**Visit note: rental firm, training and automation arms**

The customer rents robots to welding schools and small plants, for days or months at a time. They want a floor-mounted six-axis industrial robot arm with a pointed lance on its flange, so that trainees can follow seams and panel edges without an arc. Between courses the same arm goes out to handle parts. We should plan for 1,500 a year.

What they need:
- 20 kg payload and 1,667 mm reach to the wrist centre.
- Wrist loads of 39.2 N m on axes 4 and 5, and 19.6 N m on axis 6.
- At least 150 degrees a second on the first three axes and 300 on the wrist.
- At least 300 degrees of turn at the base, and 100 degrees of wrist tilt each way with the lance fitted.
- Return to a taught point within 0.1 mm.
- No more than 260 kg with the lance, for their workshop crane.

What it must fit:
- Their pedestals: a 450 mm square top, with four M16 anchors on a 320 mm square.
- Tools to ISO 9409-1-50-4-M6.
- Their control cabinets: 200 V three-phase, 1 kW average draw.
- Customers' grippers need 5 bar air and 24 V signals out on the arm.

The units get hard use. Trainees run axes into their ends, pull on anything that hangs loose and hit the emergency stop with the arm stretched out. It must not drop when power goes. After a hard overrun on the first three axes, a fitter must put it right with the arm still standing. He must also be able to change the motors of those axes on site and find zero again. Position has to survive unplugging between hires. Halls are dusty.

Our maker is a machine builder. Its boring head can't finish the widest bores, and its deburring drum takes no long pieces.

**Design reasoning**

**What full stretch asks**

The worst steady case is the arm level with 20 kg on it. A wrist load of 39.2 N m means the payload's centre lies 0.2 m beyond the wrist. I split the reach into 150 mm from base axis to shoulder, 770 mm of upper arm, and a forearm of 740 mm whose line runs 100 mm above the elbow: 150 + 770 + √(740² + 100²) = 1,667 mm. The payload alone then loads the shoulder with 20 × 9.81 × 1.72 = 337 N m. With the links' own weight I estimate 915 N m at the shoulder and 307 N m at the elbow.

The elbow drive could sit low in the turret and work through a rod. Motor and reducer weigh about 14 kg, so that would save 14 × 9.81 × 0.77 = 106 N m at the shoulder. It adds a rod and its bearings, and limits how far the elbow folds. A 129:1 cycloidal reducer rated at 1,225 N m carries the 915 anyway, so the elbow's drive sits at the elbow.

The shoulder motor gives 12 N m: 12 × 129 × 0.8 = 1,238 N m. At the elbow, 4.5 × 121 × 0.8 = 435.6 N m. The base axis lifts nothing. I estimate 150 kg m² at full stretch, so its 2,450 N m peak gives 16 rad/s², and it reaches speed in about 0.2 s.

The upper arm stands on one side only. A second cheek would stiffen it, but would stand in the way of the shoulder and elbow motors on the other side. One hollow aluminium casting, 70 mm thick with 11 mm walls and about 144 mm wide at its waist, sees about 25 MPa at the shoulder's 3,060 N m peak, against some 60 MPa of fatigue strength. That settles it.

Base and turret are cast iron, because their weight loads no lifting joint. The castings beyond the shoulder are A356 aluminium. With the arm over a corner, the shoulder's peak pulls one anchor with about 3,060 / 0.45 = 6.8 kN; an M16 of class 8.8 bears 91 kN.

**Getting cables past a turning base**

A hose round the outside of the 338 mm drum would need 0.169 × 2.97 = 0.5 m of slack each way, at trainee height. I take the cables up the middle instead. That calls for a hollow reducer, 36:1, with the motor beside the axis driving a centre gear: 104/28 × 36 = 133.7:1. A steel tube keeps the harness out of the grease.

The cables take the turn by twisting between two grommets 282 mm apart: 170 / 0.282 = 603 degrees a metre. Ordinary robot cable won't stand that. They must be bought torsion-rated for 720 degrees a metre, and the supplier has to confirm their life.

Above the turret the harness runs in a soft 46 mm sleeve to the upper arm, under a sheet cover, and in a 660 mm loop over the elbow. Air and tool signals come out at the elbow. The wrist leads go on through the hollow J4 spindle and coil in the forearm's neck; the 1.1 m or more between their grips takes up that axis's 200 degrees each way.

**A wrist that fits its own fork**

A motor on the tilt axis would add 112 mm to one side of the fork. I lay it across the forearm, 155 mm behind the axis, and drive through three spur stages along one side, 70:1. J4 uses the same countershafts and wheels with a larger last wheel and a larger motor pinion, 77:1. At 1.1 N m and 80% efficiency these give over 61 and 68 N m against 39.2. J6 has no room for a train, so its motor lies inside the tilting housing behind a 50:1 strain-wave unit rated at 33 N m.

Spur gears bring play. Each countershaft bearing therefore sits in a ring bored 0.15 mm off centre. Turning the rings sets the two slow meshes to 0.01 to 0.02 mm, and three screws clamp each ring. At J5 that leaves up to 2.5 arc minutes, and the lance's point is 366 mm out: 0.00072 × 366 = 0.26 mm when the load reverses.

The two J4 bearings stand back to back in the gear cover's nose, inside the forearm's neck, with load centres 98 mm apart. At the elbow's 1,300 N m peak each sees less than 1,300 / 0.098 = 13.3 kN, under a static rating of about 20 kN.

**Overruns, and the fitter afterwards**

A rigid stop would send the whole blow into the reducer. I use mild steel pins in urethane sleeves on the first three axes. A 25 mm pin bends at about 25³ / 6 × 430 = 1,120 N m, which caps the force at 22 kN on J1's 50 mm lever. The pin slips into a socket at least 50 mm deep and one M8 screw holds it from behind. Take the screw out, and a drift through its hole knocks the bent pin out on the standing arm.

The three large motors come off from outside with four screws each; at J2 and J3 the input gear comes away with the motor. A pair of 4 mm reamed holes across each joint takes a gauge at zero; at J6 the tool adapter comes off first. Four C cells in the base keep the encoders counting while the arm is unplugged.

**Making 1,500 a year**

Base, turret, upper arm, elbow casing and forearm are large and cored, so they are sand cast, with 1.5 degrees of draft. The two gear covers, lead cover, wrist housing and wrist cap are small enough for steel gravity dies, which this volume pays for. The other covers, the clamps and the connector panel are laser-cut sheet. The pilots for the reducer cases, 146 mm and wider, are too wide for the boring head, so they are jig ground. The 300 mm cable cover won't go in the drum; a chamfer mill breaks its edges.

Gears are 16MnCr5, hobbed, hardened and ground on the flanks. Flank grinding and the castings' T6 treatment need certificates from outside, because the play and the screw threads rest on them.

Motors, reducers, bearings, seals and connectors are bought. All six motors have brakes, absolute encoders and shaft oil seals, since their shafts stand in grease.

Assembly starts with the J1 reducer under the turret. The turret goes down over the cable tube and is screwed from inside the open base. Shoulder drive, upper arm and elbow follow. Wrist, forearm and gear cover are built on the bench, where J5's play and the bearings' preload are set, and slide in as one unit on dowels. Harness, covers, stops, connector panel and tool come last.

**Check against the brief**

- Payload and reach: met by calculation, 915 of 1,225 N m at the shoulder, 307 of 435 at the elbow, 1,667 mm.
- Wrist loads: met on ratings, 68, 61 and 33 N m.
- Speeds: the axes are set to 165, 165, 175, 350, 340 and 520 degrees a second, within every motor's top speed. Lifting the full load at full stretch at 150 takes 915 × 2.62 / 0.8 = 3.0 kW from a 2.5 kW motor, so only in bursts, and 307 × 2.62 / 0.8 = 1.0 kW from the elbow's 1 kW motor, which leaves it no margin. Before release both motors' short-time torque must be checked at that speed, and a weak one enlarged. To be tested.
- Base turn: met, 340 degrees.
- Tilt with the lance: met, 115 degrees each way. The controller's J5 limits are set to that whenever the lance is on; nothing on the arm enforces it, and the tool's end plate meets the fork beyond 118. Before release the limits must be locked at 115 for every tool.
- Return within 0.1 mm: to be tested, approaching from one side. With the load on the wrist reversed it is missed at the lance's point: the play there is up to 0.26 mm, and a warm gear case adds to it. Spur gears on fixed centres need that play to turn, so programs must bring J4 and J5 to each taught point from the same side, which is also how the trade measures return. The customer must be asked whether trainees can keep to that; otherwise the last two wheels of each train must be split and sprung.
- Mass: met, 222.5 kg with the lance.
- Pedestal and tool flange: met; the foot is 398 × 380 mm, its M16 holes on a 320 mm square, the flange's M6 on a 50 mm circle.
- Supply: 200 V met, 1 kW average to be tested.
- Air and signals: met, at the elbow.
- Holding without power: met by calculation. The shoulder brake holds 22 × 129 = 2,838 N m, the elbow's 968, and J5's 91 against 39.2. Emergency stops close these brakes on a moving arm; how many they bear isn't shown, and the motor maker must say.
- Repair on site: met for the stops, though the elbow pin can be reached only over part of that joint's travel, at angles that the manual must give. Met for the J1 motor, whose axis lifts nothing. Missed for the motors of J2 and J3: each brake leaves with its motor, and an unpropped arm would fall on the fitter. Braces that hold 915 N m at the shoulder and 307 at the elbow, and the places where they bear on the castings, must be worked out before release and come with the arm. The model doesn't have them.
- Zero and position: zero is met by the gauge holes. The cells keep the count, but for how long isn't shown; cell life must be worked out from the encoders' standby draw and tested.
- Dust: to be tested. The gear covers, lead cover, wrist cap, the elbow's rear cover and the connector panel have an O-ring or gasket. Steel on bare iron would let dust in round the panel's 164 by 130 mm window, so 1 mm of rubber lies there, pressed to 0.8 mm.
- 1,500 a year: not shown; the maker must work out grinding and machining hours per arm.

The hose over the elbow is the part I trust least. Folded right back it bends to an estimated 58 mm radius, little more than its own diameter. The sleeve must be soft, and the cables inside, none over 7 mm, must lie loose. Their maker must vouch for that bend. This loop and the one at the shoulder also stand out where trainees can pull them; how well the clamps hold is to be tested.

design.py (build123d, millimetres) builds the pieces and their assembly, and ends with product, the parts list, where each made piece names the folder of its shop programs. Its other words: bodies: what moves as one, the first standing still; joins: how the copies of a body hold; joints: a tree, each at 0 in the pose drawn; couples: gears, screws, belts and cables; cables: drawn only; order: each copy with the way it comes from, and how far; show: about six seconds of the product at work; stands: false if it is held, hung or bolted down; mounted: what a wall, door or bench holds; yearly: how many are made in a year; spec: the ratings, loads, sizes and flows of such a product; drives: what moves each axis; tools: tool points with their payload; tolerances: datums, sizes and fits that matter, by piece. Part 1 of 4:

FILE: design.py
"""Six-axis industrial arm: 20 kg payload, 1667 mm reach, with a pointed lance on its flange.

Each link is drawn in its own frame: x forward, y to the robot's left, z up, with the upper arm upright and the forearm level.
An outline is a list of circles (u, v, radius), anticlockwise, joined by their tangents; a negative radius is a hollow.
Seen along x, (u, v) is (y, z); along y it is (x, z); along z it is (x, y).
"""

import math
from functools import cache
from typing import NamedTuple

from build123d import *


class Screws(NamedTuple):
    """A pattern of cap screws. points lie on the tapped face, and way points from there to the heads."""

    points: list
    way: tuple
    d: int
    length: int
    grip: float
    sink: float = 0  # height of the counterbore or spot face over the head's seat
    through: float = 0  # depth drilled where the hole breaks through
    washer: tuple = (0, 0, 0)  # bore, outside, thickness
    fine: float = 0  # the pitch, where it isn't the coarse one
    step: float = 1  # the depths of the tapped hole are rounded up to this

    @property
    def pitch(self):
        return self.fine or PITCH[self.d]

    @property
    def head(self):
        return self.grip + self.washer[2]

    @property
    def counterbore(self):
        return max(COUNTERBORE[self.d], self.washer[1] + 1)

    @property
    def thread(self):
        return self.step * math.ceil((self.length - self.head + 2 * self.pitch) / self.step)

    @property
    def drilled(self):
        return max(self.through, self.step * math.ceil((self.thread + 2.5 * self.pitch) / self.step))


class Dowels(NamedTuple):
    """Dowels that stand half in each piece; points lie on the joint face."""

    points: list
    way: tuple
    d: int
    length: int
    slot: float = 0  # in the piece that goes on, the last dowel's hole is so much longer toward and away from the other dowel, or from the pilot


class Bore(NamedTuple):
    """A stepped bore in a casting: from mouth inward, each step is (diameter, where it ends, whether it is a seat with a lead-in)."""

    axis: str
    centre: tuple
    mouth: float
    steps: list


class Turned(NamedTuple):
    """A round piece along z from start: each step, outside or inside, is (diameter, where it ends)."""

    start: float
    outside: list
    inside: list = []
    edge: float = 0.5
    cone: tuple = ()  # (diameter, z) where the lead-in for a lip seal begins
    mouth: float = 0  # chamfer at the bore's far end, where it is wider than edge


class Teeth(NamedTuple):
    module: float
    count: int
    start: float
    end: float
    backlash: float = 0.01  # off each tooth, as ground

    @property
    def tip(self):
        return self.module * (self.count + 2)


class Motor(NamedTuple):
    """A servo motor: flange face at z = 0, shaft toward +z; stator, brake and encoder are lengths behind it, shoulder and reach ahead of it."""

    side: int
    spigot: int
    circle: int
    screw: int
    flange: int
    stator: int
    brake: int
    encoder: int
    shaft: int
    shoulder: int
    reach: int
    corner: int
    plug: int  # thread of the power socket; 0 where both sockets are flat ones in the end cap


class Reducer(NamedTuple):
    """A cycloidal reducer: the case's seat at z = 0, the output face toward +z."""

    case: list
    carrier: int
    back: int
    face: int
    input_d: int
    crank_circle: int


def polar(radius, angle, centre=(0, 0)):
    return centre[0] + radius * math.cos(math.radians(angle)), centre[1] + radius * math.sin(math.radians(angle))


def ring(circle, angles, centre=(0, 0)):
    return [polar(circle / 2, a, centre) for a in angles]


def evenly(count, first=0):
    return [first + 360 * k / count for k in range(count)]


def in_threes(spread, first):
    return [a + k * spread for a in evenly(3, first) for k in (-1, 0, 1)]


def both_sides(spots):
    return [(u, side * v) for u, v in spots for side in (1, -1)]


def on(axis, level, spots):
    return [{"x": (level, u, v), "y": (u, level, v), "z": (u, v, level)}[axis] for u, v in spots]


def disc(d, centre=(0, 0)):
    return [(*centre, d / 2)]


def oblong(u0, u1, v0, v1, r):
    return [(u1 - r, v0 + r, r), (u1 - r, v1 - r, r), (u0 + r, v1 - r, r), (u0 + r, v0 + r, r)]


def about(centre, wide, high, r):
    return oblong(centre[0] - wide / 2, centre[0] + wide / 2, centre[1] - high / 2, centre[1] + high / 2, r)


def grown(outline, by):
    return [(u, v, r + by) for u, v, r in outline]


def draft_over(rise):
    """What the draft takes off each side of a casting, so far from its root."""
    return rise * math.tan(math.radians(DRAFT))


def mirrored(lower, tip=()):
    """An outline symmetric about v = 0, from its lower half and the circle at its tip."""
    return [*lower, *tip, *((u, -v, r) for u, v, r in reversed(lower))]


def bearing_of(a, b):
    return math.degrees(math.atan2(b[1] - a[1], b[0] - a[0]))


def centres(a, b):
    return a.module * (a.count + b.count) / 2


X, Y, Z, BACK, RIGHT, DOWN = (1, 0, 0), (0, 1, 0), (0, 0, 1), (-1, 0, 0), (0, -1, 0), (0, 0, -1)

# ---- Axes
SHOULDER = (150, 525)  # J2: ahead of J1, above the floor
UPPER_ARM, ELBOW_RISE, FOREARM, FLANGE_REACH = 770, 100, 740, 100
POSE = {"J1": 0, "J2": 13, "J3": 27, "J4": 29, "J5": 74, "J6": -40}
RANGE = {"J1": (-170, 170), "J2": (-90, 160), "J3": (-215, 75), "J4": (-200, 200), "J5": (-140, 140), "J6": (-450, 450)}
# These are the bare arm's ranges. With this tool on the flange the controller's J5 limits are set to +/-115: its end plate clears the fork to 118 at every J6 angle.

# ---- Shop standards
PITCH = {3: 0.5, 4: 0.7, 5: 0.8, 6: 1, 8: 1.25, 10: 1.5, 12: 1.75, 16: 2}
CLEARANCE = {3: 3.4, 4: 4.5, 5: 5.5, 6: 6.6, 8: 9, 10: 11, 12: 13.5, 16: 18}
COUNTERBORE = {3: 6.5, 4: 8, 5: 10, 6: 11, 8: 15, 10: 18, 12: 20, 16: 34}
HEAD = {3: (5.5, 2.5), 4: (7, 3), 5: (8.5, 4), 6: (10, 5), 8: (13, 6), 10: (16, 8), 12: (18, 10)}  # ISO 4762: head, key
BUTTON_HEAD = {3: (5.7, 1.65, 2)}  # ISO 7380: head, height, key
DRAFT, MOULD_DRAFT, STOCK, LEAD_IN, DRILL_POINT, JIG_DRILL_POINT = 1.5, 0.6, 3, 0.5, 140, 118
EDGE_BREAK = 0.4  # on the machined edges of castings that a hand or a cable meets
CAST_EDGE = 0.8  # radius on the crisp edges of the elbow casing that stay as cast
DOWEL_SLOT = 0.5  # a piece is centred by its pilot or by one dowel, and clocked by a dowel in a slot of its width, so that their distance may scatter
SLIP, FINE_SLIP, WIDE_SLIP = 0.04, 0.02, 0.14  # off a pilot, off a motor's spigot, off a reducer's output, which centres no gear
TIGHT, PUSH = 0.01, 0.003  # a bearing's outer ring is pressed into its seat (M7); its journal is pushed in by hand (h5)
SEAL_CONE, CONE_TIP = 25, {45: 41.5, 55: 51}  # DIN 3760: angle and small end of the cone on a shaft that enters a lip seal
GASKET, GASKET_GAP = 1, 0.8  # under covers that carry nothing
SHIM = 0.3  # the middle of a set from 0.1 to 0.5 in steps of 0.01, chosen to preload the J4 and the J5 bearings
GROOVE_DEPTH, GROOVE_WIDTH = 0.8, 1.3  # of an O-ring's cord
COVER_CORD, COVER_GROOVE, SEAL_LAND = 1.5, 2, 2.5  # a cover seats metal to metal; its O-ring lies this far outside the room

# ---- Bought drives
# Every motor's shaft stands in a grease bath, so each comes with its maker's oil seal in the spigot
MAIN_MOTOR = Motor(130, 110, 145, 8, 13, 175, 60, 55, 22, 14, 58, 8, 20)
ELBOW_MOTOR = Motor(90, 80, 100, 6, 10, 95, 40, 36, 16, 14, 40, 6, 20)
WRIST_MOTOR = Motor(58, 40, 63, 4, 8, 68, 24, 20, 9, 4, 20, 10, 17)
FLANGE_MOTOR = WRIST_MOTOR._replace(plug=0)
SOCKET_BLOCK, SOCKET_BLOCK_HIGH, FLAT_PLUG_FLOOR, FLAT_PLUG_LENGTH, FLAT_PLUG_GRIP = oblong(-15, -2, -9, 9, 1), 21, -12, 18, 0.04
FLAT_PLUGS = {"power": (14, 9, 6), "encoder": (11, 7, 16)}  # width, thickness, height over the end cap; both pass through the lead bush
MOTOR_CORD, WRIST_SOCKET = 1.5, -44
KEY = {9: (3, 3, 1.8), 12: (4, 4, 2.5), 16: (5, 5, 3), 22: (6, 6, 3.5), 50: (14, 9, 5.5)}  # DIN 6885 by shaft: width, height, depth in the shaft
J1_REDUCER = Reducer([(266, 54)], 196, 2, 62, 86, 140)
J2_REDUCER = Reducer([(186, 0), (222, 20), (184, 50)], 160, -18, 60, 36, 100)
J3_REDUCER = Reducer([(146, 0), (180, 36)], 130, -16, 44, 28, 78)
RATIO = {"J1": 36, "J2": 129, "J3": 121, "J6": 50}
J1_RINGS, J2_RINGS, J3_RINGS = [(210, 2.5), (100, 2.5)], [(188, 1.5), (80, 2)], [(149, 1.5), (68, 2)]  # O-rings at seat and output, inside the bolt circles
J6_CASE, J6_PILOT, J6_FLANGE, J6_NOSE, J6_OUTPUT, J6_LENGTH, J6_RING = 88, 56, 10, 70, 54, 32, (59, 1.5)
SHAFT_BEARING, SPINDLE_BEARING, WRIST_BEARING = (10, 26, 8), (50, 80, 16), (45, 58, 7)  # 6000, 7010, 61809
CENTRE_BEARING = (85, 110, 13)  # 61817
TUBE_SEAL, SPINDLE_SEAL, TAIL_SEAL, WRIST_SEAL = (55, 68, 8), (58, 80, 8), (45, 62, 8), (45, 55, 4)
TUBE_RING, SPINDLE_SHIM, WRIST_SHIM = (52, 1.5), (50.1, 57, SHIM), (52, 57.9, SHIM)
BUFFER, ELBOW_BUFFER = (24, 35, 22), (19, 30, 16)  # urethane sleeves: free bore, outside, length
END_WASHERS = {8: (8.4, 30, 3), 3: (3.2, 12, 2)}
PLAIN_WASHERS = {10: (10.5, 20, 2), 12: (13, 24, 2.5)}  # ISO 7089, 300 HV: they spread the preload on aluminium
BONDED_SEAL, LOCK_WASHER = (8.7, 14, 1), (5.3, 9, 1)
# DIN 906 plugs: thread, pitch, length. Their 1:16 taper tightens in the port, flush with its mouth; it is drawn as a cylinder
GREASE_PLUG, DRAIN_PLUG, DRAIN_SUNK = (8, 1, 8), (16, 1.5, 10), 1.5
MAIN_BEARING, RING_PINS, CRANK, GREASE_WAY, SEALING_CAP = 10, 40, 12, 8, (20, 3)
SMALL_PLUG, PLUG_THREAD, SOCKET_DEEP, FINE_PITCH, LUG_LENGTH = 12, 6, 8, 1, 14
PLUG_LENGTH = {SMALL_PLUG: 14, WRIST_MOTOR.plug: 42}

# ---- Stops. Each is a mild steel pin in a urethane sleeve; a hard overrun bends it. It slips into its socket and is held by one screw
# from behind, through whose hole a drift knocks it out, so it is renewed on the standing robot.
# 1120 N m bend the J1 and J2 pins: 22 kN on J1's 50 mm lever, 28 kN on J2's 40, under the reducers' shock rating; 600 J are 31 degrees. J3: 570 N m, 120 J, 12 degrees.
STOP_HOLE, ELBOW_STOP_HOLE, STOP_SOCKET, STOP_FLOOR, STOP_LEVER = 25, 20, 60, 5, 40
OVERRUN = 1.5  # degrees past the range at which the sleeves land
STOP_PIN = Turned(0, [(STOP_HOLE - SLIP, STOP_SOCKET), (STOP_HOLE, 120)], edge=1)
ELBOW_STOP_PIN = Turned(0, [(ELBOW_STOP_HOLE - SLIP, STOP_SOCKET), (ELBOW_STOP_HOLE, 99)], edge=1)

# ---- Gears. The J4 and J5 trains share countershafts and wheels; their levels count from the motor's seat.
# The flanks are ground after hardening. Each countershaft bearing sits in an eccentric ring, which slides in its seat and turns by hand under a pin spanner.
# The rings bring both ends of a shaft into line and set the last mesh, then the middle one, to 0.01 to 0.02 of play; the first mesh has 0.08.
# Three screws through curved slots then clamp each ring's flange to its casting, in a recess that keeps their heads clear of the wheels
THROW, RING_SEAT, RING_SLIP = 0.15, 30, 0.01
RING_SEAT_BAND, RING_BAND = "H6", "h5"  # the tightest ring still turns with its bearing pressed in
RING_FLANGE, RING_FLANGE_AT, RING_FLANGE_THICK, RING_RECESS, RING_COLLAR = 42, 5, 1.5, 42.5, 29
RING_END = 0.3  # the ring stops short of the pocket's floor: it seats on its flange, and the bearing on the floor
RING_CIRCLE, RING_SLOTS, RING_SWING = 36, evenly(3), 40  # the screws' circle, the middles of their slots, and how far the ring turns each way
ECCENTRIC_RING = Turned(RING_END, [(RING_SEAT - RING_SLIP, RING_FLANGE_AT), (RING_FLANGE, RING_FLANGE_AT + RING_FLANGE_THICK), (RING_COLLAR, SHAFT_BEARING[2])], edge=0.3)
ECCENTRIC_BORE = Bore("z", (THROW, 0), SHAFT_BEARING[2], [(SHAFT_BEARING[1] - TIGHT, RING_END - 0.5, True)])
SPANNER_HOLES = Dowels(on("z", RING_FLANGE_AT + RING_FLANGE_THICK, ring(RING_CIRCLE, (60, 300))), Z, 3, RING_FLANGE_THICK)  # the bridge without a hole marks the thick side
TRAIN_POCKET, TRAIN_FLOOR, TRAIN_PLANE, TRAIN_SPLIT, FACE, COVER_POCKET = 9, 16, 18, 44, 12, SHAFT_BEARING[2] + 0.1
J1_PINION_TEETH, CENTRE_TEETH = Teeth(1.5, 28, 34, 59, 0.03), Teeth(1.5, 104, 0, 18, 0.03)
J4_PINION_TEETH, J5_PINION_TEETH = Teeth(1, 24, 17, 30, 0.04), Teeth(1, 18, 17, 30, 0.04)
FIRST_TEETH, SECOND_TEETH, SHAFT_TEETH = Teeth(1, 79, 0, FACE, 0.04), Teeth(1.25, 68, 0, FACE), Teeth(1.25, 17, 21, 34)
J4_TEETH, J5_TEETH = Teeth(1.25, 100, 0, FACE), SECOND_TEETH
J1_PINION = Turned(MAIN_MOTOR.shoulder, [(36, J1_PINION_TEETH.start), (J1_PINION_TEETH.tip, J1_PINION_TEETH.end)], [(MAIN_MOTOR.shaft, J1_PINION_TEETH.end)])
CENTRE_COLLAR = (122, 28)
CENTRE_GEAR = Turned(0, [(CENTRE_TEETH.tip, CENTRE_TEETH.end), CENTRE_COLLAR], [(62, 8), (103, CENTRE_COLLAR[1] - CENTRE_BEARING[2]), (CENTRE_BEARING[1] - TIGHT, CENTRE_COLLAR[1])])
J4_PINION, J5_PINION = (Turned(WRIST_MOTOR.shoulder, [(t.tip - 5, t.start), (t.tip, t.end)], [(WRIST_MOTOR.shaft, WRIST_MOTOR.reach + 1), (END_WASHERS[3][1] + 0.5, t.end)], 0.3)
    for t in (J4_PINION_TEETH, J5_PINION_TEETH))
WHEEL_SEAT, SHAFT_LENGTH, SHAFT_KEY = 12, 43, (14.5, 10)  # key: middle, length
COUNTERSHAFT = Turned(0, [(10 - PUSH, 8), (WHEEL_SEAT + 3 * TIGHT, SHAFT_TEETH.start), (SHAFT_TEETH.tip, SHAFT_TEETH.end), (13, 35), (10 - PUSH, SHAFT_LENGTH)], edge=0.3)
FIRST_WHEEL, SECOND_WHEEL = (Turned(0, [(t.tip, FACE)], [(WHEEL_SEAT, FACE)]) for t in (FIRST_TEETH, SECOND_TEETH))
J4_WHEEL = Turned(-22, [(70, 0), (J4_TEETH.tip, FACE)], [(50, FACE)])
J5_WHEEL = Turned(-19, [(24 - SLIP, -15), (45 - PUSH, -1), (49, 0), (J5_TEETH.tip, FACE)], cone=(CONE_TIP[WRIST_SEAL[0]], -15))

# ---- Base
FOOT, FOOT_THICK = oblong(-208, 190, -190, 190, 36), 20
DRUM = mirrored([(-175, -90, 18), (-140, -128, -18)], [(0, 0, 169)])
DRUM_TOP, DRUM_WALL, DRUM_CEILING, BASE_BOSS, BASE_SEAT = 226, 8, 210, 216, 232
BASE_BORE = Bore("z", (0, 0), BASE_SEAT + 4, [(J1_REDUCER.carrier, BASE_SEAT, True), (55, DRUM_CEILING - 1, True)])
DRUM_MOUTH, BASE_RIM = 2 * (DRUM[2][2] - DRUM_WALL - draft_over(STOCK)), BASE_BOSS - 2 * draft_over(BASE_BORE.mouth - DRUM_TOP + 1)
ANCHORS = Screws(on("z", 0, both_sides([(160, 160), (-160, 160)])), Z, 16, 50, FOOT_THICK - 1, 3)
PANEL_FACE, PANEL_MIDDLE, PANEL_THICK = -185, (0, 120), 6
PANEL_BACK = PANEL_FACE - GASKET_GAP  # the panel lies on a gasket, the stop block on the bare face
PANEL, PANEL_WINDOW, PANEL_SILL = about(PANEL_MIDDLE, 196, 164, 8), about(PANEL_MIDDLE, 164, 130, 10), 34
PANEL_SILL_EDGE = DRUM[0][0] - DRUM[0][2] + draft_over(PANEL_SILL - FOOT_THICK + 1)
CONNECTORS, BATTERY_AT, AIR_IN, EARTH_AT = [(-62, 120), (62, 120)], (0, 126), (16, 69), (-16, 65)
CONNECTOR_CUT, INSERT_DEEP, AIR_THREAD, SOCKET_THREAD, BULKHEAD_DEEP, BACK_NUT = (35, 82), 20, 12, 20, 13, 5
CONNECTOR_LEVER = (58, 30, -24, -12)  # width over the locking levers, their middle, from, to
BATTERY_BOX, BATTERY_COLLAR, BATTERY_LID, CELL = 58, 21, about((0, 0), 64, 84, 6), (26, 50)  # IEC LR14 cells
BATTERY_DEEP = CELL[1] + 2 - BATTERY_COLLAR
PANEL_CUTS = [*(about(at, *CONNECTOR_CUT, 3) for at in CONNECTORS), about(BATTERY_AT, BATTERY_BOX, BATTERY_BOX, 4), disc(AIR_THREAD + 0.5, AIR_IN)]
# The J1 pin hangs from the turret outside the drum, and meets the lug of a block that is bolted on over the panel
STOP_RADIUS, STOP_BLOCK_THICK, STOP_BAR_AT, STOP_LUG_TOP = 197, 25, (0, 215), 250
STOP_BAR, STOP_LUG = about(STOP_BAR_AT, 164, 24, 4), round(STOP_RADIUS * math.sin(math.radians(RANGE["J1"][1] + OVERRUN)) - BUFFER[1] / 2, 1)
_lug = [(STOP_LUG + 4, sum(STOP_BAR[1][1:]) + 4, -4), (STOP_LUG - 3, STOP_LUG_TOP - 3, 3)]
STOP_BLOCK = [*STOP_BAR[:2], *_lug, *((-u, v, r) for u, v, r in reversed(_lug)), *STOP_BAR[2:]]
# Spent grease leaves from under the J1 reducer: down through the tube's flange, and out along a gallery in a rib
DRAIN, DRAIN_RADIUS, DRAIN_LEVEL, DRAIN_MOUTH = 8, 35, 208, 165
DRAIN_RIB, DRAIN_RIB_END = oblong(-16, 16, -DRAIN_MOUTH - 4, -26, 8), 192
EARTH_WEB, EARTH_WEB_END = oblong(-102, -84, -44, 4, 7), 136  # carries the earth screw
EARTH_LAND, PANEL_LAND, BASE_EARTH_AT = 14, 0.5, (-98, -20, 164)  # a lug lies on a milled land that is left bare: its width, its depth in the panel
# A shelf low in the drum grips the harness on the J1 axis; its waist leaves the driver a way to the carrier screws
SHELF, SHELF_FACES = [(0, 0, 40), (-47, -52, -23), (-24, -170, 6), (24, -170, 6), (47, -52, -23)], (70, 80)
GRIP_BORE = Bore("z", (0, 0), SHELF_FACES[0], [(58, SHELF_FACES[1] + 1, True)])
HARNESS_BEND = 48  # radius of the bundle's middle under the shelf, where it lies still
SLACK_LAY = 90  # between its grips the bundle is laid so many degrees round and back: the length that its outer cables need at the ends of J1's range
CABLE_TUBE = Turned(-8, [(55 - SLIP, 0), (82, 5), (TUBE_SEAL[0], 135)], [(48, 135)], 1, (CONE_TIP[TUBE_SEAL[0]], 135))
TUBE_GROOVE = (BASE_BORE.steps[1][0] - 2 * GROOVE_DEPTH * TUBE_RING[1], -5, -3)  # root, from, to

# ---- Turret
TURRET_SEAT = BASE_SEAT + J1_REDUCER.face
DECK_BOTTOM, DECK_TOP, DECK_PAD, DOME_TOP, DOME_CEILING, J1_MOTOR_SEAT = TURRET_SEAT - 4, 320, 322, 377, 356, 380
J1_MOTOR_ANGLE, CENTRE_GEAR_AT = 240, 326
J1_MOTOR_AT = polar(centres(J1_PINION_TEETH, CENTRE_TEETH), J1_MOTOR_ANGLE)
J1_MOTOR_PAD = [(*polar(86, J1_MOTOR_ANGLE + a, J1_MOTOR_AT), 6) for a in evenly(4, -45)]
DECK = [(-10, -18, 176), (212, -32, 28), (218, 96, 22), (132, 158, -40), (0, 0, 158), (-160, 114, 24)]
DOME = [(0, 0, 96), *((*polar(78, J1_MOTOR_ANGLE + a, J1_MOTOR_AT), 22) for a in (-45, 45))]
J2_RIM, J2_MOTOR_SEAT, J2_ROOM, WALL_SPLIT, J2_SEAT, WALL_FACE, SHOULDER_RING = 14, 26, 49, 70, 78, 108, 128
WALL = [(12, 305, 5), (215, 305, 5), (231, 398, -11), (*SHOULDER, SHOULDER_RING), (38, 429, -8), (15, 413, 8)]
GUSSET, GUSSET_AT, GUSSET_THICK = [(-38, 308, 6), (74, 308, 6), (74, 426, 6), (28, 426, 6)], 222, 20
TURRET_CLAMP_AT, GUARD_Y = (-124, 100), 105
TURRET_PADS = [about(TURRET_CLAMP_AT, 98, 52, 6), oblong(-66, -14, 118, 146, 6)]
GUARD = [(-16, 340, 0), (-22, 534, 6), (-128, 528, 12), (-160, 478, 0), (-160, 382, 0), (-78, 372, -10), (-68, 340, 0)]
GUARD_THICK, GUARD_BEND, GUARD_FOOT, GUARD_RETURN, GUARD_WINDOW = 6, 10, 41, 62, about((-99, 424), 48, 46, 4)
TURRET_BORE = Bore("z", (0, 0), DECK_BOTTOM, [(J1_REDUCER.case[0][0], TURRET_SEAT, True)])
CENTRE_BEARING_AT = CENTRE_GEAR_AT + CENTRE_GEAR.inside[1][1]
TUBE_BORE = Bore("z", (0, 0), CENTRE_BEARING_AT - STOCK, [(TUBE_SEAL[1] + 4, DOME_CEILING + 1, False), (TUBE_SEAL[1], DOME_CEILING + 9, True), (58, J1_MOTOR_SEAT, False)])
CENTRE_SPIGOT = Turned(CENTRE_BEARING_AT, [(CENTRE_BEARING[0] - FINE_SLIP, CENTRE_BEARING_AT + CENTRE_BEARING[2] + 0.2)])
ENTRY_GROMMET = Turned(-8, [(TUBE_BORE.steps[2][0] + 1, 0), (63, 7)])
LANES = {"J1 power": (-8, -14, 10), "J1 encoder": (5, -2, 6), "J2 power": (9, -14, 10), "J2 encoder": (17, 0, 6),  # x, y and size of each cable in the tube
    "J3 power": (-17, -4, 7), "J4 power": (-7, -2, 6), "J5 power": (-17, 6, 6), "J6 power": (-8, 7, 6), "elbow encoders": (-5, 17, 7), "wrist encoders": (6, 17, 7),
    "tool": (2, 7, 6), "air": (14, 10, 6), "arm earth": (-14, 14, 4)}
SLEEVE_MIDDLE = (-2, 6)  # of the lanes that go on into the sleeve
TURRET_STOP = Bore("z", (STOP_RADIUS, 0), DECK_BOTTOM, [(40, DECK_BOTTOM + 10, False), (STOP_HOLE, DECK_BOTTOM + STOP_SOCKET, True)])
STOP_BOSS, STOP_BOSS_TOP = oblong(STOP_RADIUS - 30, GUSSET_AT, -30, 30, 10), DECK_BOTTOM + STOP_SOCKET + STOP_FLOOR
STOP_FLAT, STOP_FLAT_SPAN = oblong(STOP_RADIUS - 16, STOP_RADIUS + 14, STOP_BOSS_TOP, STOP_BOSS_TOP + 16, 7), (-32, 10)  # under the screw's head
J1_MOTOR_BORE = Bore("z", J1_MOTOR_AT, J1_MOTOR_SEAT, [(MAIN_MOTOR.spigot, J1_MOTOR_SEAT - 7, True)])
J2_BORE = Bore("y", SHOULDER, WALL_FACE + 1, [(226, J2_SEAT, False), (J2_REDUCER.case[0][0], J2_SEAT - 19, True)])
J2_MOTOR_BORE = Bore("y", SHOULDER, J2_MOTOR_SEAT, [(MAIN_MOTOR.spigot, J2_ROOM + 1, True)])
J2_RECESS, J2_MOTOR_FACE = 212, Bore("y", SHOULDER, J2_MOTOR_SEAT - 4, [(180, J2_MOTOR_SEAT, False)])

# ---- Upper arm
ELBOW = (0, UPPER_ARM)
ARM = [(0, 0, 120), (874, 330, -800), (572, 585, -500), (*ELBOW, 93), (-572, 585, -500), (-874, 330, -800)]
ARM_ROOM = [(66, 128, 20), (874, 330, -811), (572, 585, -511), (50, 684, 20), (-50, 684, 20), (-572, 585, -511), (-874, 330, -811), (-66, 128, 20)]
ARM_IN, ARM_SPLIT, ARM_OUT, ARM_PAD, ARM_WALL, ARM_EDGE, HUB_FLOOR = 122, 156, 192, 195, 11, 20, 168
CORE_HOLES, CORE_HOLE = [(0, 265), (0, 565)], 38
CORE_MOUTH = CORE_HOLE - 2 * draft_over(ARM_SPLIT - 10 - ARM_IN)
HUB_RELIEF = (60, 7)  # grease room behind each carrier
HUB_POCKETS = [[(*polar(r, a + turn), 17) for r, turn in ((60, -27), (70, 0), (60, 27), (48, 0))] for a in evenly(3, 30)]
ELBOW_DISH, ARM_CLAMPS_AT, COVER_FROM, COVER_TO = 60, (250, 606), 278, 578
COVER_ROWS = (COVER_FROM + 28, COVER_TO - 28)
ARM_PADS = [oblong(-48, 48, ARM_CLAMPS_AT[0] - 26, COVER_ROWS[0] + 14, 6), oblong(-48, 48, COVER_ROWS[1] - 14, ARM_CLAMPS_AT[1] + 26, 6)]
SHOULDER_BORE = Bore("y", (0, 0), ARM_IN - 1, [(190, J2_SEAT + 53, False), (J2_REDUCER.carrier, J2_SEAT + J2_REDUCER.face, True)])
J2_STOP, J3_STOP = (150, 115), (120, 286)  # radius and angle of the pins about their axes
ARM_STOPS = [Bore("y", at, ARM_IN - 1, [(d + 5, ARM_IN + 1, False), (d, ARM_IN + 1 + STOP_SOCKET, True)])
    for at, d in ((polar(*J2_STOP), STOP_HOLE), (polar(*J3_STOP, ELBOW), ELBOW_STOP_HOLE))]


def landing(stop, end, sleeve, inward, outward, centre=(0, 0)):
    """The inner and the outer corner of the face that a stop pin meets squarely, beyond that end of its joint's range."""
    way = math.copysign(1, -end)
    angle = stop[1] - end + way * OVERRUN
    return [(*polar(sleeve[1] / 2 + 4, angle + 90 * way, polar(r, angle, centre)), 4) for r in (stop[0] - inward, stop[0] + outward)]


_rear, _front = (landing(J2_STOP, end, BUFFER, 28, 14, SHOULDER) for end in RANGE["J2"])
J2_ANVILS = [[*_rear, (18, 370, 4), (70, 400, 4)], [*_front[::-1], (180, 385, 4), (208, 335, 4)]]
_upper, _lower = (landing(J3_STOP, -end, ELBOW_BUFFER, 8, 10) for end in RANGE["J3"])
J3_ANVIL, J3_ANVIL_TOP = [*_lower, *_upper[::-1]], 97
J3_SEAT, J3_BOSS = 84, 182
ELBOW_BORE = Bore("y", ELBOW, ARM_IN - 1, [(140, ARM_IN + 1, False), (J3_REDUCER.carrier, J3_SEAT + J3_REDUCER.face, True)])
HOSE, BUSH_SQUEEZE, HAT_THICK, HAT_BRIM, HAT_SCREW = 46, 2, 2, 47, 39
CLAMP, CABLE_COVER = (52, 52, 50), (50, 49, COVER_TO - COVER_FROM)  # inside width, inside height, length

# ---- Elbow casing
J4_AT, J4_FIRST = (0, ELBOW_RISE), (-88, 158)
_span, _last, _middle = math.dist(J4_AT, J4_FIRST), centres(SHAFT_TEETH, J4_TEETH), centres(SHAFT_TEETH, SECOND_TEETH)
J4_SECOND = polar(_last, bearing_of(J4_AT, J4_FIRST) + math.degrees(math.acos((_last**2 + _span**2 - _middle**2) / (2 * _last * _span))), J4_AT)
J4_MOTOR_AT = polar(centres(J4_PINION_TEETH, FIRST_TEETH), 246, J4_FIRST)
CASING_SPLIT, CASING_SIDE, CASING_REAR, CASING_SILL, WING_BACK, J4_MOTOR_SEAT, J3_MOTOR_SEAT = 28, 81, -58, 80, 116, 112, 14
CASING_FRONT, J3_RIM = J4_MOTOR_SEAT + TRAIN_SPLIT, J3_BOSS - 2 * draft_over(J3_SEAT - CASING_SIDE + 4)
CASING_ROOF = [(CASING_SIDE - 70, 112, 70), (CASING_SPLIT, 192, 20)]
CASING_BOX = [(-46, 61, 10), (CASING_SPLIT, 59, 10), (CASING_SIDE, 51, 0), *CASING_ROOF, (-76, 199, 10), (-78, 158, 8), (-64, 141, -8)]
CASING_ROOM = [(-41, 66, 8), (64, 66, 8), (CASING_SIDE - 70, 112, 63), (CASING_SPLIT, 192, 13), (-73, 196, 6), (-73, 163, 6), (-64, 141, -15)]
GEAR_CASE = [(-80, 45, 20), (CASING_SPLIT, 62, 40), (CASING_SIDE - 18, 41, 18), *CASING_ROOF, (-76, 199, 10), (-126, 195, 12), (-118, 85, 20)]
J4_ROOM = [(*J4_AT, 66.5), (*J4_FIRST, 43), (*J4_MOTOR_AT, 22), (*J4_SECOND, 46.5)]
CHEEK = [(0, 0, 94), (140, 32, 6), (140, 74, 6), (0, 96, 6)]
CHEEK_ROOM = [(100, -2, 6), (114, 16, 6), (114, 56, 6), (70, 64, 6)]
REAR_WINDOW, J3_MOTOR_PAD = [(0, 99, 10), (52, 99, 10), (50, 130, 10), (24, 176, 10), (0, 176, 10)], oblong(-50, 50, -50, 62, 10)
J3_MOTOR_RIM = grown(J3_MOTOR_PAD, -draft_over(CASING_SPLIT - J3_MOTOR_SEAT - EDGE_BREAK))
REAR_BREAK_END, J3_BREAK_END = CASING_SILL + 6, 40  # heights at which the chamfer mill stops, short of the sill and of the box
J4_MOTOR_PAD = (-73, J4_MOTOR_AT[1] - 31, J4_MOTOR_AT[1] + 31)  # inner edge, lower and upper edge
REAR_HOOD, HOOD_TIP, REAR_THICK = (20, 54, 196, 52), 82, 3  # the hood over the hose: from y, to y, its root, how far back it reaches; the y that it flares to
REAR_SEAL = [(-48, 88, 6), (73, 88, 6), (73, 124, 6), (42, 189, 6), (-48, 198, 6)]
REAR_COVER = [*REAR_SEAL[:3], (REAR_HOOD[1], REAR_HOOD[2] - 6, 0), (*REAR_HOOD[1:3], 0), (REAR_HOOD[0], REAR_HOOD[2], 0), (REAR_HOOD[0] - 2, REAR_HOOD[2] - 3, -2),
    (REAR_HOOD[0] - 8, 200, 4), REAR_SEAL[-1]]
# The clamp stands far enough from the upper arm for the hose to turn there when the elbow folds over backwards
ELBOW_CLAMP_AT, TOOL_SOCKET_AT, AIR_OUT = (-26, 144), (20, 105), (48, 103)
REAR_CUTS = [disc(SOCKET_THREAD + 0.5, TOOL_SOCKET_AT), disc(AIR_THREAD + 0.5, AIR_OUT)]
GROMMET_BORE = Bore("y", (-14, 112), -58, [(40, -55, False), (32, -46, False)])
GROMMET = Turned(-8, [(GROMMET_BORE.steps[1][0] + 2, 0), (38, 3)])
# Place and size of each lead in the grommet; the J6 leads are flat
WRIST_LANES = {"J5 power": (8, -4, 6), "J5 encoder": (8, 4, 5), "J6 power": (-1, 0, 2), "J6 encoder": (1, 0, 2)}
ELBOW_LANES = {**WRIST_LANES, "tool": (-8, 4, 6), "air": (-8, -4, 6)}
FLAT_LEAD, FLAT_WIDTH = 2, 11
J3_BORE = Bore("y", (0, 0), J3_SEAT, [(J3_REDUCER.case[0][0], J3_SEAT - 17, True)])
J3_MOTOR_BORE = Bore("y", (0, 0), J3_MOTOR_SEAT, [(ELBOW_MOTOR.spigot, CASING_SPLIT + 13, True)])
SEAL_BOSS, SEAL_BOSS_AT, NUT_ROOM = 102, 78, 78
SPINDLE_BORE = Bore("x", J4_AT, 95, [(NUT_ROOM - 4, 92, False), (TAIL_SEAL[1], 83, True), (56, SEAL_BOSS_AT - 2, False)])
COVER_THICK, COVER_HUB, NECK = 14, 27, 116
# Both spindle bearings sit back to back in the cover's nose, inside the forearm's neck: their load centres lie 98 apart.
NOSE, COVER_NOSE, BEARING_SPAN, NOSE_WAIST = 97, 93, 68, (73, 45)
NOSE_BORES = [Bore("z", J4_AT, mouth, [(SPINDLE_BEARING[1] - TIGHT, shoulder, True), (NOSE_WAIST[0], NOSE_WAIST[1] + past, False)])
    for mouth, shoulder, past in ((0, SPINDLE_BEARING[2], 4), (COVER_NOSE, BEARING_SPAN, 3))]


def ring_seats(first, second, wheel):
    """Each seat lies beside its shaft, square to the mesh that it sets, so that the ring stands in the middle of its throw."""
    return [polar(THROW, bearing_of(shaft, mate) + 90, shaft) for shaft, mate in ((first, second), (second, wheel))]


def ring_screw_spots(rings, shafts):
    """The screws stand in the middle of their slots when the rings stand in the middle of their throw."""
    return [polar(RING_CIRCLE / 2, bearing_of(at, shaft) + a, at) for at, shaft in zip(rings, shafts) for a in RING_SLOTS]


def floor_bores(axis, seat, rings, motor, opening):
    """The eccentric rings' pockets and the motor's opening in the floor of a gear room."""
    floor, bottom = seat + TRAIN_FLOOR, seat + TRAIN_POCKET
    pockets = [Bore(axis, at, floor + 1, [(RING_RECESS, bottom + RING_FLANGE_AT, False), (RING_SEAT, bottom, True), (20, bottom - 0.5, False)]) for at in rings]
    return [*pockets, Bore(axis, motor, floor + 1, [(opening, seat - STOCK - 1, False)])]


def cover_bores(rings):
    return [Bore("z", at, 0, [(RING_RECESS, COVER_POCKET - RING_FLANGE_AT, False), (RING_SEAT, COVER_POCKET, True), (20, SHAFT_BEARING[2] + 0.5, False)]) for at in rings]


J4_RING_SEATS = ring_seats(J4_FIRST, J4_SECOND, J4_AT)
J4_RING_SPOTS = ring_screw_spots(J4_RING_SEATS, (J4_FIRST, J4_SECOND))
J4_FLOOR_BORES, J4_COVER_BORES = floor_bores("x", J4_MOTOR_SEAT, J4_RING_SEATS, J4_MOTOR_AT, J4_PINION_TEETH.tip + 2), cover_bores(J4_RING_SEATS)
J4_MOTOR_PILOT = Bore("x", J4_MOTOR_AT, J4_MOTOR_SEAT - 1, [(WRIST_MOTOR.spigot, J4_MOTOR_SEAT + 4, False)])
NECK_START, SPINDLE_KEY, LOCKNUT, LOCKNUT_PITCH = 185, (126, 32), (50, 70, 11), 1.5
LOCKNUT_AT, FRONT_BEARING_AT, NOSE_END = J4_MOTOR_SEAT + TRAIN_PLANE + J4_WHEEL.start, CASING_FRONT + BEARING_SPAN, CASING_FRONT + COVER_NOSE
SPINDLE_TAIL, SPINDLE_FACE, SPINDLE_FLANGE, NECK_FLANGE = 81, NOSE_END + 22, 12, 30
SPINDLE = Turned(SPINDLE_TAIL, [(TAIL_SEAL[0], LOCKNUT_AT - 13), (LOCKNUT[0], LOCKNUT_AT - 4), (47, LOCKNUT_AT + 1), (SPINDLE_BEARING[0] - PUSH, FRONT_BEARING_AT + SPINDLE_BEARING[2]),
    (SPINDLE_SEAL[0], SPINDLE_FACE - SPINDLE_FLANGE), (98 - SLIP, SPINDLE_FACE)], [(34, SPINDLE_FACE)], cone=(CONE_TIP[TAIL_SEAL[0]], SPINDLE_TAIL), mouth=1.5)
# A moulded liner keeps the wrist leads off the spindle's steel; its head is shut in between spindle and forearm
LINER_LENGTH, LINER_PLAY, LINER_HEAD, LINER_BORE, LINER_MOUTHS = SPINDLE_FACE - SPINDLE_TAIL + 5, 0.2, (60, 2.5), 29.5, (3.5, 1.5)
LINER_SEAT = (SPINDLE.inside[0][0] - LINER_PLAY, 8)
LINER_ROOT = 1.2  # radius under the head, half the wall; it lies in the chamfer of the spindle's mouth
SPACER, BEARING_SPACER = (Turned(0, [(57, long)], [(50.1, long)]) for long in (TRAIN_SPLIT - TRAIN_PLANE - FACE, BEARING_SPAN - SPINDLE_BEARING[2] - SHIM))

# ---- Forearm: rows of x, half height, right side, left side, corner radius on the right and on the left
NECK_ROWS = [
    (182, 58, -58, 58, 56, 56),
    (212, 57, -57, 57, 55, 55),
    (242, 56, -56, 56, 54, 54),
    (272, 55, -55, 55, 53, 53),
    (302, 54, -54, 55, 52, 51),
    (332, 54, -54, 58, 50, 47),
    (362, 54, -55, 65, 46, 37),
    (392, 55, -57, 76, 39, 22),
    (422, 56, -59, 86, 29, 8),
    (452, 57, -61, 88, 16, 4),
    (482, 57, -63, 88, 2, 2),
]
FORK_START, FORK_HALF, FORK_RIGHT, FORK_GAP, CROTCH, J5_MOTOR_SEAT, NECK_WALL = NECK_ROWS[-1][0], NECK_ROWS[-1][1], -60, 46, 629, 41, 8
FORK_LEFT = J5_MOTOR_SEAT + TRAIN_SPLIT
J5_AT = (FOREARM, 0)
J5_SECOND = polar(centres(SHAFT_TEETH, J5_TEETH), 180, J5_AT)
J5_FIRST = polar(centres(SHAFT_TEETH, SECOND_TEETH), 180, J5_SECOND)
J5_MOTOR_AT = polar(centres(J5_PINION_TEETH, FIRST_TEETH), 180, J5_FIRST)
J5_ROOM = [(578, 0, 34), *mirrored([(*J5_FIRST, 44), (*J5_SECOND, 47), (713.5, -48, -7)], [(*J5_AT, 47)])]
MOTOR_WINDOW = oblong(530, 622, -38, 38, 10)
J5_MOTOR_FACE = about(J5_MOTOR_AT, 66, 66, 9)
GEAR_NOSE = (FOREARM + 8, 0)  # the tine on the gears' side runs on, to take two screws beyond the wheel
J5_COVER = mirrored([(452, -34.5, 20)], [(*GEAR_NOSE, 54.5)])
LEAD_COVER, J5_COVER_THICK, LEAD_COVER_THICK, LEAD_COVER_WALL = mirrored([(536, -31, 24)], [(*J5_AT, 55)]), 12, 22, 4
LEAD_ROOM = mirrored([(538, -28, 15)], [(*J5_AT, 43)])
CLIP_AT, CLIP_OUTSIDE, CLIP_WIDTH, CLIP_TAB = (634, 28), (8, 15), 10, 12
# The wrist leads are set to a coil in the neck, which takes up the turn of J4
LEAD_COIL_AT, LEAD_COIL_RADIUS, LEAD_COIL_PITCH, LEAD_COIL_TURNS = 346, 30, 16, 3.75
LEAD_COIL_RUN_OUT, LEAD_COIL_END_SLOPE = 14, 55
LEAD_WEB, LEAD_WEB_FACES, LEAD_GRIP = oblong(-76, 20, -19, 35, 14), (478, 486), (-7, 8)
NECK_BORE = Bore("x", (0, 0), NECK_START, [(NOSE + 4, SPINDLE_FACE - SPINDLE_FLANGE, False), (98, SPINDLE_FACE, True),
    (LINER_HEAD[0] + 1, SPINDLE_FACE + LINER_HEAD[1] + LINER_PLAY, False)])
J5_RING_SEATS = ring_seats(J5_FIRST, J5_SECOND, J5_AT)  # in the cover's frame, whose v points down
J5_RING_SPOTS = ring_screw_spots(J5_RING_SEATS, (J5_FIRST, J5_SECOND))
J5_FLOOR_BORES, J5_COVER_BORES = floor_bores("y", J5_MOTOR_SEAT, [(u, -v) for u, v in J5_RING_SEATS], J5_MOTOR_AT, WRIST_MOTOR.spigot), cover_bores(J5_RING_SEATS)
LEFT_BEARING_AT = J5_MOTOR_SEAT + TRAIN_PLANE - 1 - WRIST_BEARING[2]
LEFT_BORE = Bore("y", J5_AT, LEFT_BEARING_AT + 7, [(62, LEFT_BEARING_AT + 5.5, False), (WRIST_BEARING[1] - TIGHT, LEFT_BEARING_AT, True), (WRIST_SEAL[1], FORK_GAP - 2, True)])
RIGHT_BORE = Bore("y", J5_AT, FORK_RIGHT, [(WRIST_BEARING[1] - TIGHT, FORK_RIGHT + WRIST_BEARING[2] + SHIM, True), (WRIST_SEAL[1], 2 - FORK_GAP, True)])

# ---- Wrist and tool
WRIST_HALF, WRIST_FRONT, WRIST_REAR, WRIST_CAP, PLATE_THICK = 44, 44, -68, 34, 12
WRIST_ROWS = [(x, half, -46, 46, 15, 15) for x, half in ((WRIST_REAR - 2, 41), (-40, 44), (-11, 47), (18, 48), (WRIST_FRONT + 2, 47))]
WRIST_ROOM, CAP, CAP_ROOM = about((0, 0), 62, 62, 13), about((0, 0), 88, 81, 14), about((0, 0), 66, 69, 8)
LEAD_CHANNEL = oblong(-35.5, -20, -7.5, 7.5, 2)  # from the trunnion back to the cap
J4_SEAL, J5_SEAL, LEAD_SEAL, PLATE_SEAL = (grown(room, SEAL_LAND) for room in (grown(J4_ROOM, 0.5), J5_ROOM, LEAD_ROOM, WRIST_ROOM))
J5_WHEEL_CIRCLE = 34  # of its screws and dowels
WRIST_BORES = [Bore("y", (0, 0), side * WRIST_HALF, [(24, side * 30, True)]) for side in (1, -1)]
TRUNNION = Turned(-4, [(24 - SLIP, 0), (45 - PUSH, 16), (49, 19)], [(20, 19)], cone=(CONE_TIP[WRIST_SEAL[0]], 0))

# The flat J6 leads leave the bush's head by a curved slot and lie round it as a clock spring: 1.4 to 2.1 turns over the range of J5, R 19 at least.
LEAD_BUSH = Turned(-19, [(TRUNNION.inside[0][0] + 0.1, 0), (36, 14)], [(18, 14)], 0.3)
LEAD_SLOT, LEAD_SLOT_FLOOR, SPIRAL_PITCH, SPIRAL_SLACK = (-9, 0, 12), 1, 4.2, 10
MOTOR_PLATE = Turned(0, [(J6_CASE, PLATE_THICK)], [(WRIST_MOTOR.spigot, PLATE_THICK - 4), (J6_PILOT, PLATE_THICK)])
TOOL_FLANGE = Turned(-15, [(20 - SLIP, -12), (63 - SLIP, 0)], [(12, -6), (31.5, 0)])  # ISO 9409-1-50-4-M6
ADAPTER_LENGTH, HOLDER, HOLDER_THICK, HOLDER_EDGE = 34, oblong(-74, 98, -24, 24, 14), 52, 4
TOOL_ADAPTER = Turned(-27, [(90, ADAPTER_LENGTH)], [(J6_NOSE + 4, -6), (63, 0), (24, ADAPTER_LENGTH)])
LANCE_COLLAR, LANCE_SHANK, LANCE_TIP, LANCE_FLATS = (32, 22), (20, 60), (5, 180), 27
LANCE = Turned(-24, [(16, -4), (13, 0), LANCE_COLLAR, LANCE_SHANK], edge=1)
END_PLATE, END_PLATE_THICK = oblong(-10, 10, -26, HOLDER_THICK, 4), 5


def motor_screws(motor, axis, seat, centre, way, length, first=45):
    return Screws(on(axis, seat, ring(motor.circle, evenly(4, first), centre)), way, motor.screw, length, motor.flange)


J1_CARRIER_SCREWS = Screws(on("z", BASE_SEAT, ring(140, in_threes(18, 90))), DOWN, 12, 40, 21, 3)
J1_CASE_SCREWS = Screws(on("z", TURRET_SEAT, ring(232, evenly(18, J1_MOTOR_ANGLE)[2:-1])), DOWN, 10, 55, 41, 14)
TUBE_SCREWS = Screws(on("z", BASE_SEAT, ring(70, evenly(4, 45))), Z, 4, 12, 5)
CENTRE_GEAR_SCREWS = Screws(on("z", CENTRE_GEAR_AT, ring(75, evenly(6))), Z, 5, 16, 8)
PINION_SCREW = Screws([(0, 0, MAIN_MOTOR.reach)], Z, 8, 20, J1_PINION_TEETH.end - MAIN_MOTOR.reach, washer=END_WASHERS[8])
J2_INPUT_SCREW = Screws([(0, 0, MAIN_MOTOR.reach)], Z, 8, 25, 9)
J3_INPUT_SCREW = Screws([(0, 0, ELBOW_MOTOR.reach)], Z, 6, 20, 8)
J6_INPUT_SCREW = Screws([(0, 0, WRIST_MOTOR.reach)], Z, 3, 8, 3)
WRIST_PINION_SCREW = J6_INPUT_SCREW._replace(grip=1, washer=END_WASHERS[3])
SHAFT_END = {MAIN_MOTOR: PINION_SCREW, ELBOW_MOTOR: J3_INPUT_SCREW, WRIST_MOTOR: J6_INPUT_SCREW, FLANGE_MOTOR: J6_INPUT_SCREW}
PANEL_SCREWS = Screws(on("x", PANEL_FACE, [(u, PANEL_MIDDLE[1] + v) for u, v in both_sides([(-80, 74), (0, 74), (80, 74)])]), BACK, 5, 16, PANEL_THICK + GASKET_GAP)
CONNECTOR_SCREWS = Screws(on("x", PANEL_BACK - PANEL_THICK, [(y + u, z + v) for y, z in CONNECTORS for u, v in both_sides([(-16, 51.5), (16, 51.5)])]), BACK, 4, 10, 4)
BATTERY_SCREWS = Screws(on("x", PANEL_BACK - PANEL_THICK, ring(72, (90, 270), BATTERY_AT)), BACK, 4, 30, BATTERY_COLLAR + 3)
EARTH_SCREW = Screws(on("x", PANEL_BACK - PANEL_LAND, [EARTH_AT]), X, 5, 8, 1, washer=LOCK_WASHER)  # the earth screws go in dry
BASE_EARTH_SCREW = EARTH_SCREW._replace(points=[BASE_EARTH_AT], way=BACK, length=10, through=15)
STOP_BLOCK_SCREWS = Screws(on("x", PANEL_FACE, [(y, STOP_BAR_AT[1]) for y in (-66, -22, 22, 66)]), BACK, 10, 45, STOP_BLOCK_THICK)
STOP_THREAD = Screws([(0, 0, 0)], DOWN, 8, 16, STOP_FLOOR)  # in a stop pin's frame
J1_STOP_SCREW = STOP_THREAD._replace(points=on("z", TURRET_STOP.steps[-1][1], [TURRET_STOP.centre]), way=Z)
ARM_STOP_SCREWS = STOP_THREAD._replace(points=on("y", ARM_STOPS[0].steps[-1][1], [hole.centre for hole in ARM_STOPS]), way=Y, sink=5)
EYEBOLT_HOLES = Screws(on("z", FOOT_THICK, both_sides([(118, 168), (-118, 168)])), Z, 10, FOOT_THICK, 0)  # for lifting
TOOLING_HOLES = Screws(on("z", DECK_BOTTOM, [(-164, 40), (190, -42), (60, -166)]), Z, 6, 0, DECK_TOP - DECK_BOTTOM)  # hold the turret on the table
J1_MOTOR_SCREWS = motor_screws(MAIN_MOTOR, "z", J1_MOTOR_SEAT, J1_MOTOR_AT, Z, 25, J1_MOTOR_ANGLE + 45)
J2_MOTOR_SCREWS = motor_screws(MAIN_MOTOR, "y", J2_MOTOR_SEAT, SHOULDER, RIGHT, 25)
J3_MOTOR_SCREWS = motor_screws(ELBOW_MOTOR, "y", J3_MOTOR_SEAT, (0, 0), RIGHT, 20)
J4_MOTOR_SCREWS = motor_screws(WRIST_MOTOR, "x", J4_MOTOR_SEAT, J4_MOTOR_AT, BACK, 14)
J5_MOTOR_SCREWS = motor_screws(WRIST_MOTOR, "y", J5_MOTOR_SEAT, J5_MOTOR_AT, RIGHT, 14)
J6_MOTOR_SCREWS = motor_screws(WRIST_MOTOR, "x", WRIST_FRONT, (0, 0), BACK, 14)
J2_CASE_SCREWS = Screws(on("y", J2_SEAT, ring(204, evenly(16), SHOULDER)), Y, 10, 35, 20)
J2_CARRIER_SCREWS = Screws(on("y", J2_SEAT + J2_REDUCER.face, ring(116, in_threes(26, 30))), Y, 12, 45, 29, 8, washer=PLAIN_WASHERS[12])
J3_CASE_SCREWS = Screws(on("y", J3_SEAT, ring(165, evenly(16))), Y, 6, 40, 28, 9)
J3_CARRIER_SCREWS = Screws(on("y", J3_SEAT + J3_REDUCER.face, ring(92, evenly(9, 30), ELBOW)), Y, 10, 60, 46, 19, washer=PLAIN_WASHERS[10])
GUARD_SCREWS = Screws(on("z", DECK_PAD, [(-55, 137), (-28, 137)]), Z, 6, 16, GUARD_THICK)
TURRET_CLAMP_SCREWS = Screws(on("z", DECK_PAD, ring(2 * HAT_SCREW, (0, 180), TURRET_CLAMP_AT)), Z, 6, 12, HAT_THICK)
ARM_CLAMP_SCREWS = Screws(on("y", ARM_PAD, [(side * HAT_SCREW, z) for z in ARM_CLAMPS_AT for side in (1, -1)]), Y, 6, 12, HAT_THICK, through=16)
CABLE_COVER_SCREWS = Screws(on("y", ARM_PAD, [(side * HAT_SCREW, z) for z in COVER_ROWS for side in (1, -1)]), Y, 6, 12, HAT_THICK, through=16)
ARM_EARTH_SCREW = EARTH_SCREW._replace(points=[(17.5, ARM_PAD, COVER_ROWS[0] + 7)], way=Y)  # under the cable cover
ELBOW_CLAMP_SCREWS = Screws(on("x", CASING_REAR, ring(2 * HAT_SCREW, (90, 270), ELBOW_CLAMP_AT)), BACK, 6, 16, HAT_THICK + REAR_THICK + GASKET_GAP)
REAR_COVER_SCREWS = Screws(on("x", CASING_REAR, [(-44, 89), (-44, 197), (6, 196), (41, 184), (71, 118), (71, 90)]), BACK, 5, 12, REAR_THICK + GASKET_GAP)
J1_PLUGS = Screws(on("z", DOME_TOP - 1, ring(146, (140, 340))), Z, 8, 10, 0, 3, 23, BONDED_SEAL)  # inlet, and the vent for the first filling
J1_OUTLET = Screws([(0, -DRAIN_MOUTH, DRAIN_LEVEL)], RIGHT, DRAIN_PLUG[0], DRAIN_PLUG[2] + DRAIN_SUNK, 0, through=DRAIN_MOUTH - DRAIN_RADIUS, fine=DRAIN_PLUG[1])
J2_INLET = Screws(on("y", J2_MOTOR_SEAT, [polar(78, 90, SHOULDER)]), RIGHT, 8, 10, 0, 0, 26, BONDED_SEAL)
J3_INLET = Screws(on("y", CASING_SPLIT - 5, [(0, -62)]), RIGHT, 8, 10, 0, 6, 21, BONDED_SEAL)
J2_OUTLET = Screws(on("y", ARM_OUT - 8, [(0, 0)]), Y, 8, 10, 0, 9, 48, BONDED_SEAL)
J3_OUTLET = Screws(on("y", HUB_FLOOR - 1, [ELBOW]), Y, 8, 10, 0, 3, 41, BONDED_SEAL)
GEAR_COVER_SCREWS = Screws(on("x", CASING_FRONT, [(-125, 195), (-42, 199), (24, 196), (54, 156), (69, 68), (58, 38), (-40, 35), (-105, 60)]), X, 6, 20, 7, 12)
J5_COVER_SCREWS = Screws(on("y", FORK_LEFT, both_sides([(452, 40), (590, 46), (713.5, 48), polar(54, 30, J5_AT)])), Y, 5, 16, 6, 7)
# Button heads of class 10.9 clamp the eccentric rings, at 1.3 N m on degreased faces: in a ring's frame, then their holes in the gear rooms' floors and in the covers' frames
RING_SCREWS = Screws(on("z", RING_FLANGE_AT, ring(RING_CIRCLE, RING_SLOTS)), Z, 3, 6, RING_FLANGE_THICK, step=0.25)
J4_FLOOR_THREADS = RING_SCREWS._replace(points=on("x", J4_FLOOR_BORES[0].steps[0][1], J4_RING_SPOTS), way=X)
J5_FLOOR_THREADS = RING_SCREWS._replace(points=on("y", J5_FLOOR_BORES[0].steps[0][1], [(u, -v) for u, v in J5_RING_SPOTS]), way=Y)
J4_COVER_THREADS, J5_COVER_THREADS = (RING_SCREWS._replace(points=on("z", COVER_POCKET - RING_FLANGE_AT, spots), way=DOWN) for spots in (J4_RING_SPOTS, J5_RING_SPOTS))
LEAD_COVER_SCREWS = Screws(on("y", FORK_RIGHT, both_sides([(540, 50), (622, 50), (704, 50), polar(50, 40, J5_AT)])), RIGHT, 4, 25, 17, 6)
CLIP_SCREW = Screws(on("y", FORK_RIGHT, [(CLIP_AT[0], CLIP_AT[1] - CLIP_TAB)]), RIGHT, 4, 8, 2)
SPINDLE_SCREWS = Screws(on("x", SPINDLE_FACE, ring(77, evenly(8, 22.5))), BACK, 8, 30, SPINDLE_FLANGE)
J5_WHEEL_SCREWS = Screws(on("y", WRIST_HALF, ring(J5_WHEEL_CIRCLE, [a + 39 * (k - 1.5) for a in (0, 180) for k in range(4)])), Y, 5, 35, 22, 6)
TRUNNION_SCREWS = Screws(on("y", -WRIST_HALF, ring(33, evenly(4, 45))), RIGHT, 4, 20, 13, 7, 15)
WRIST_CAP_SCREWS = Screws(on("x", WRIST_REAR, both_sides([(38, 20), (-38, 20)])), BACK, 4, 30, 22 + GASKET_GAP, 13)
J6_CASE_SCREWS = Screws(on("x", WRIST_FRONT, ring(80, [a + k for a in evenly(4) for k in (-15, 15)])), X, 4, 30, PLATE_THICK + J6_FLANGE)
FLANGE_SCREWS = Screws(on("z", -12, ring(43, evenly(8, 22.5))), Z, 4, 14, 7, 6)
ADAPTER_SCREWS = Screws(on("z", 0, ring(50, evenly(4, 45))), Z, 6, 30, 21, 14)
HOLDER_SCREWS = Screws(on("z", ADAPTER_LENGTH, ring(70, (0, 180))), Z, 8, 55, 42, 11)
END_PLATE_SCREWS = Screws(on("x", HOLDER[2][0] - HOLDER[2][2], [(0, ADAPTER_LENGTH + z) for z in (12, 40)]), BACK, 4, 12, END_PLATE_THICK)
LANCE_THREAD = Screws([(0, 0, HOLDER_THICK)], Z, 16, 24, 0)
J4_PORTS = Screws(on("z", COVER_THICK, [(-33, 163), (-78, 72)]), Z, GREASE_PLUG[0], COVER_THICK, 0, fine=GREASE_PLUG[1])  # in the cover's frame; the plugs go in with thread sealant
J5_PORTS = Screws(on("z", J5_COVER_THICK, [(566, 0), (770, 0)]), Z, GREASE_PLUG[0], J5_COVER_THICK, 0, fine=GREASE_PLUG[1])  # in the cover's frame
GEAR_COVER_DOWELS = Dowels(on("x", CASING_FRONT, [(-8, 193), (-74, 44)]), X, 10, 28, DOWEL_SLOT)  # they guide the forearm in before its teeth and its tail seal meet
STOP_DOWELS = Dowels(on("x", PANEL_FACE, ring(88, (0, 180), STOP_BAR_AT)), BACK, 10, 28, DOWEL_SLOT)  # the one in the round hole bears the 22 kN by itself, at 280 MPa of shear
J5_WHEEL_DOWELS = Dowels(on("y", WRIST_HALF, ring(J5_WHEEL_CIRCLE, (90, 270))), Y, 6, 18)
J5_COVER_DOWELS = Dowels(on("y", FORK_LEFT, [(566, 44), (552, -42)]), Y, 6, 14, DOWEL_SLOT)
FLANGE_DOWEL = Dowels([(0, 25, 0)], Z, 6, 14, DOWEL_SLOT)
HOLDER_DOWELS = Dowels(on("z", ADAPTER_LENGTH, ring(42, (0, 180))), Z, 6, 14, DOWEL_SLOT)
PLATE_DOWELS = Dowels(on("x", WRIST_FRONT, ring(78, (90, 270))), X, 4, 10, DOWEL_SLOT)
OUTPUT_DOWEL = Dowels(on("z", -12, ring(43, [270])), Z, 4, 10, DOWEL_SLOT)
J4_JACKS = Screws(on("z", COVER_THICK, [(12, 182), (-57, 38)]), Z, 6, COVER_THICK, 0)  # jacking holes, in the covers' frames
J5_JACKS = Screws(on("z", J5_COVER_THICK, both_sides([(530, 40)])), Z, 6, J5_COVER_THICK, 0)
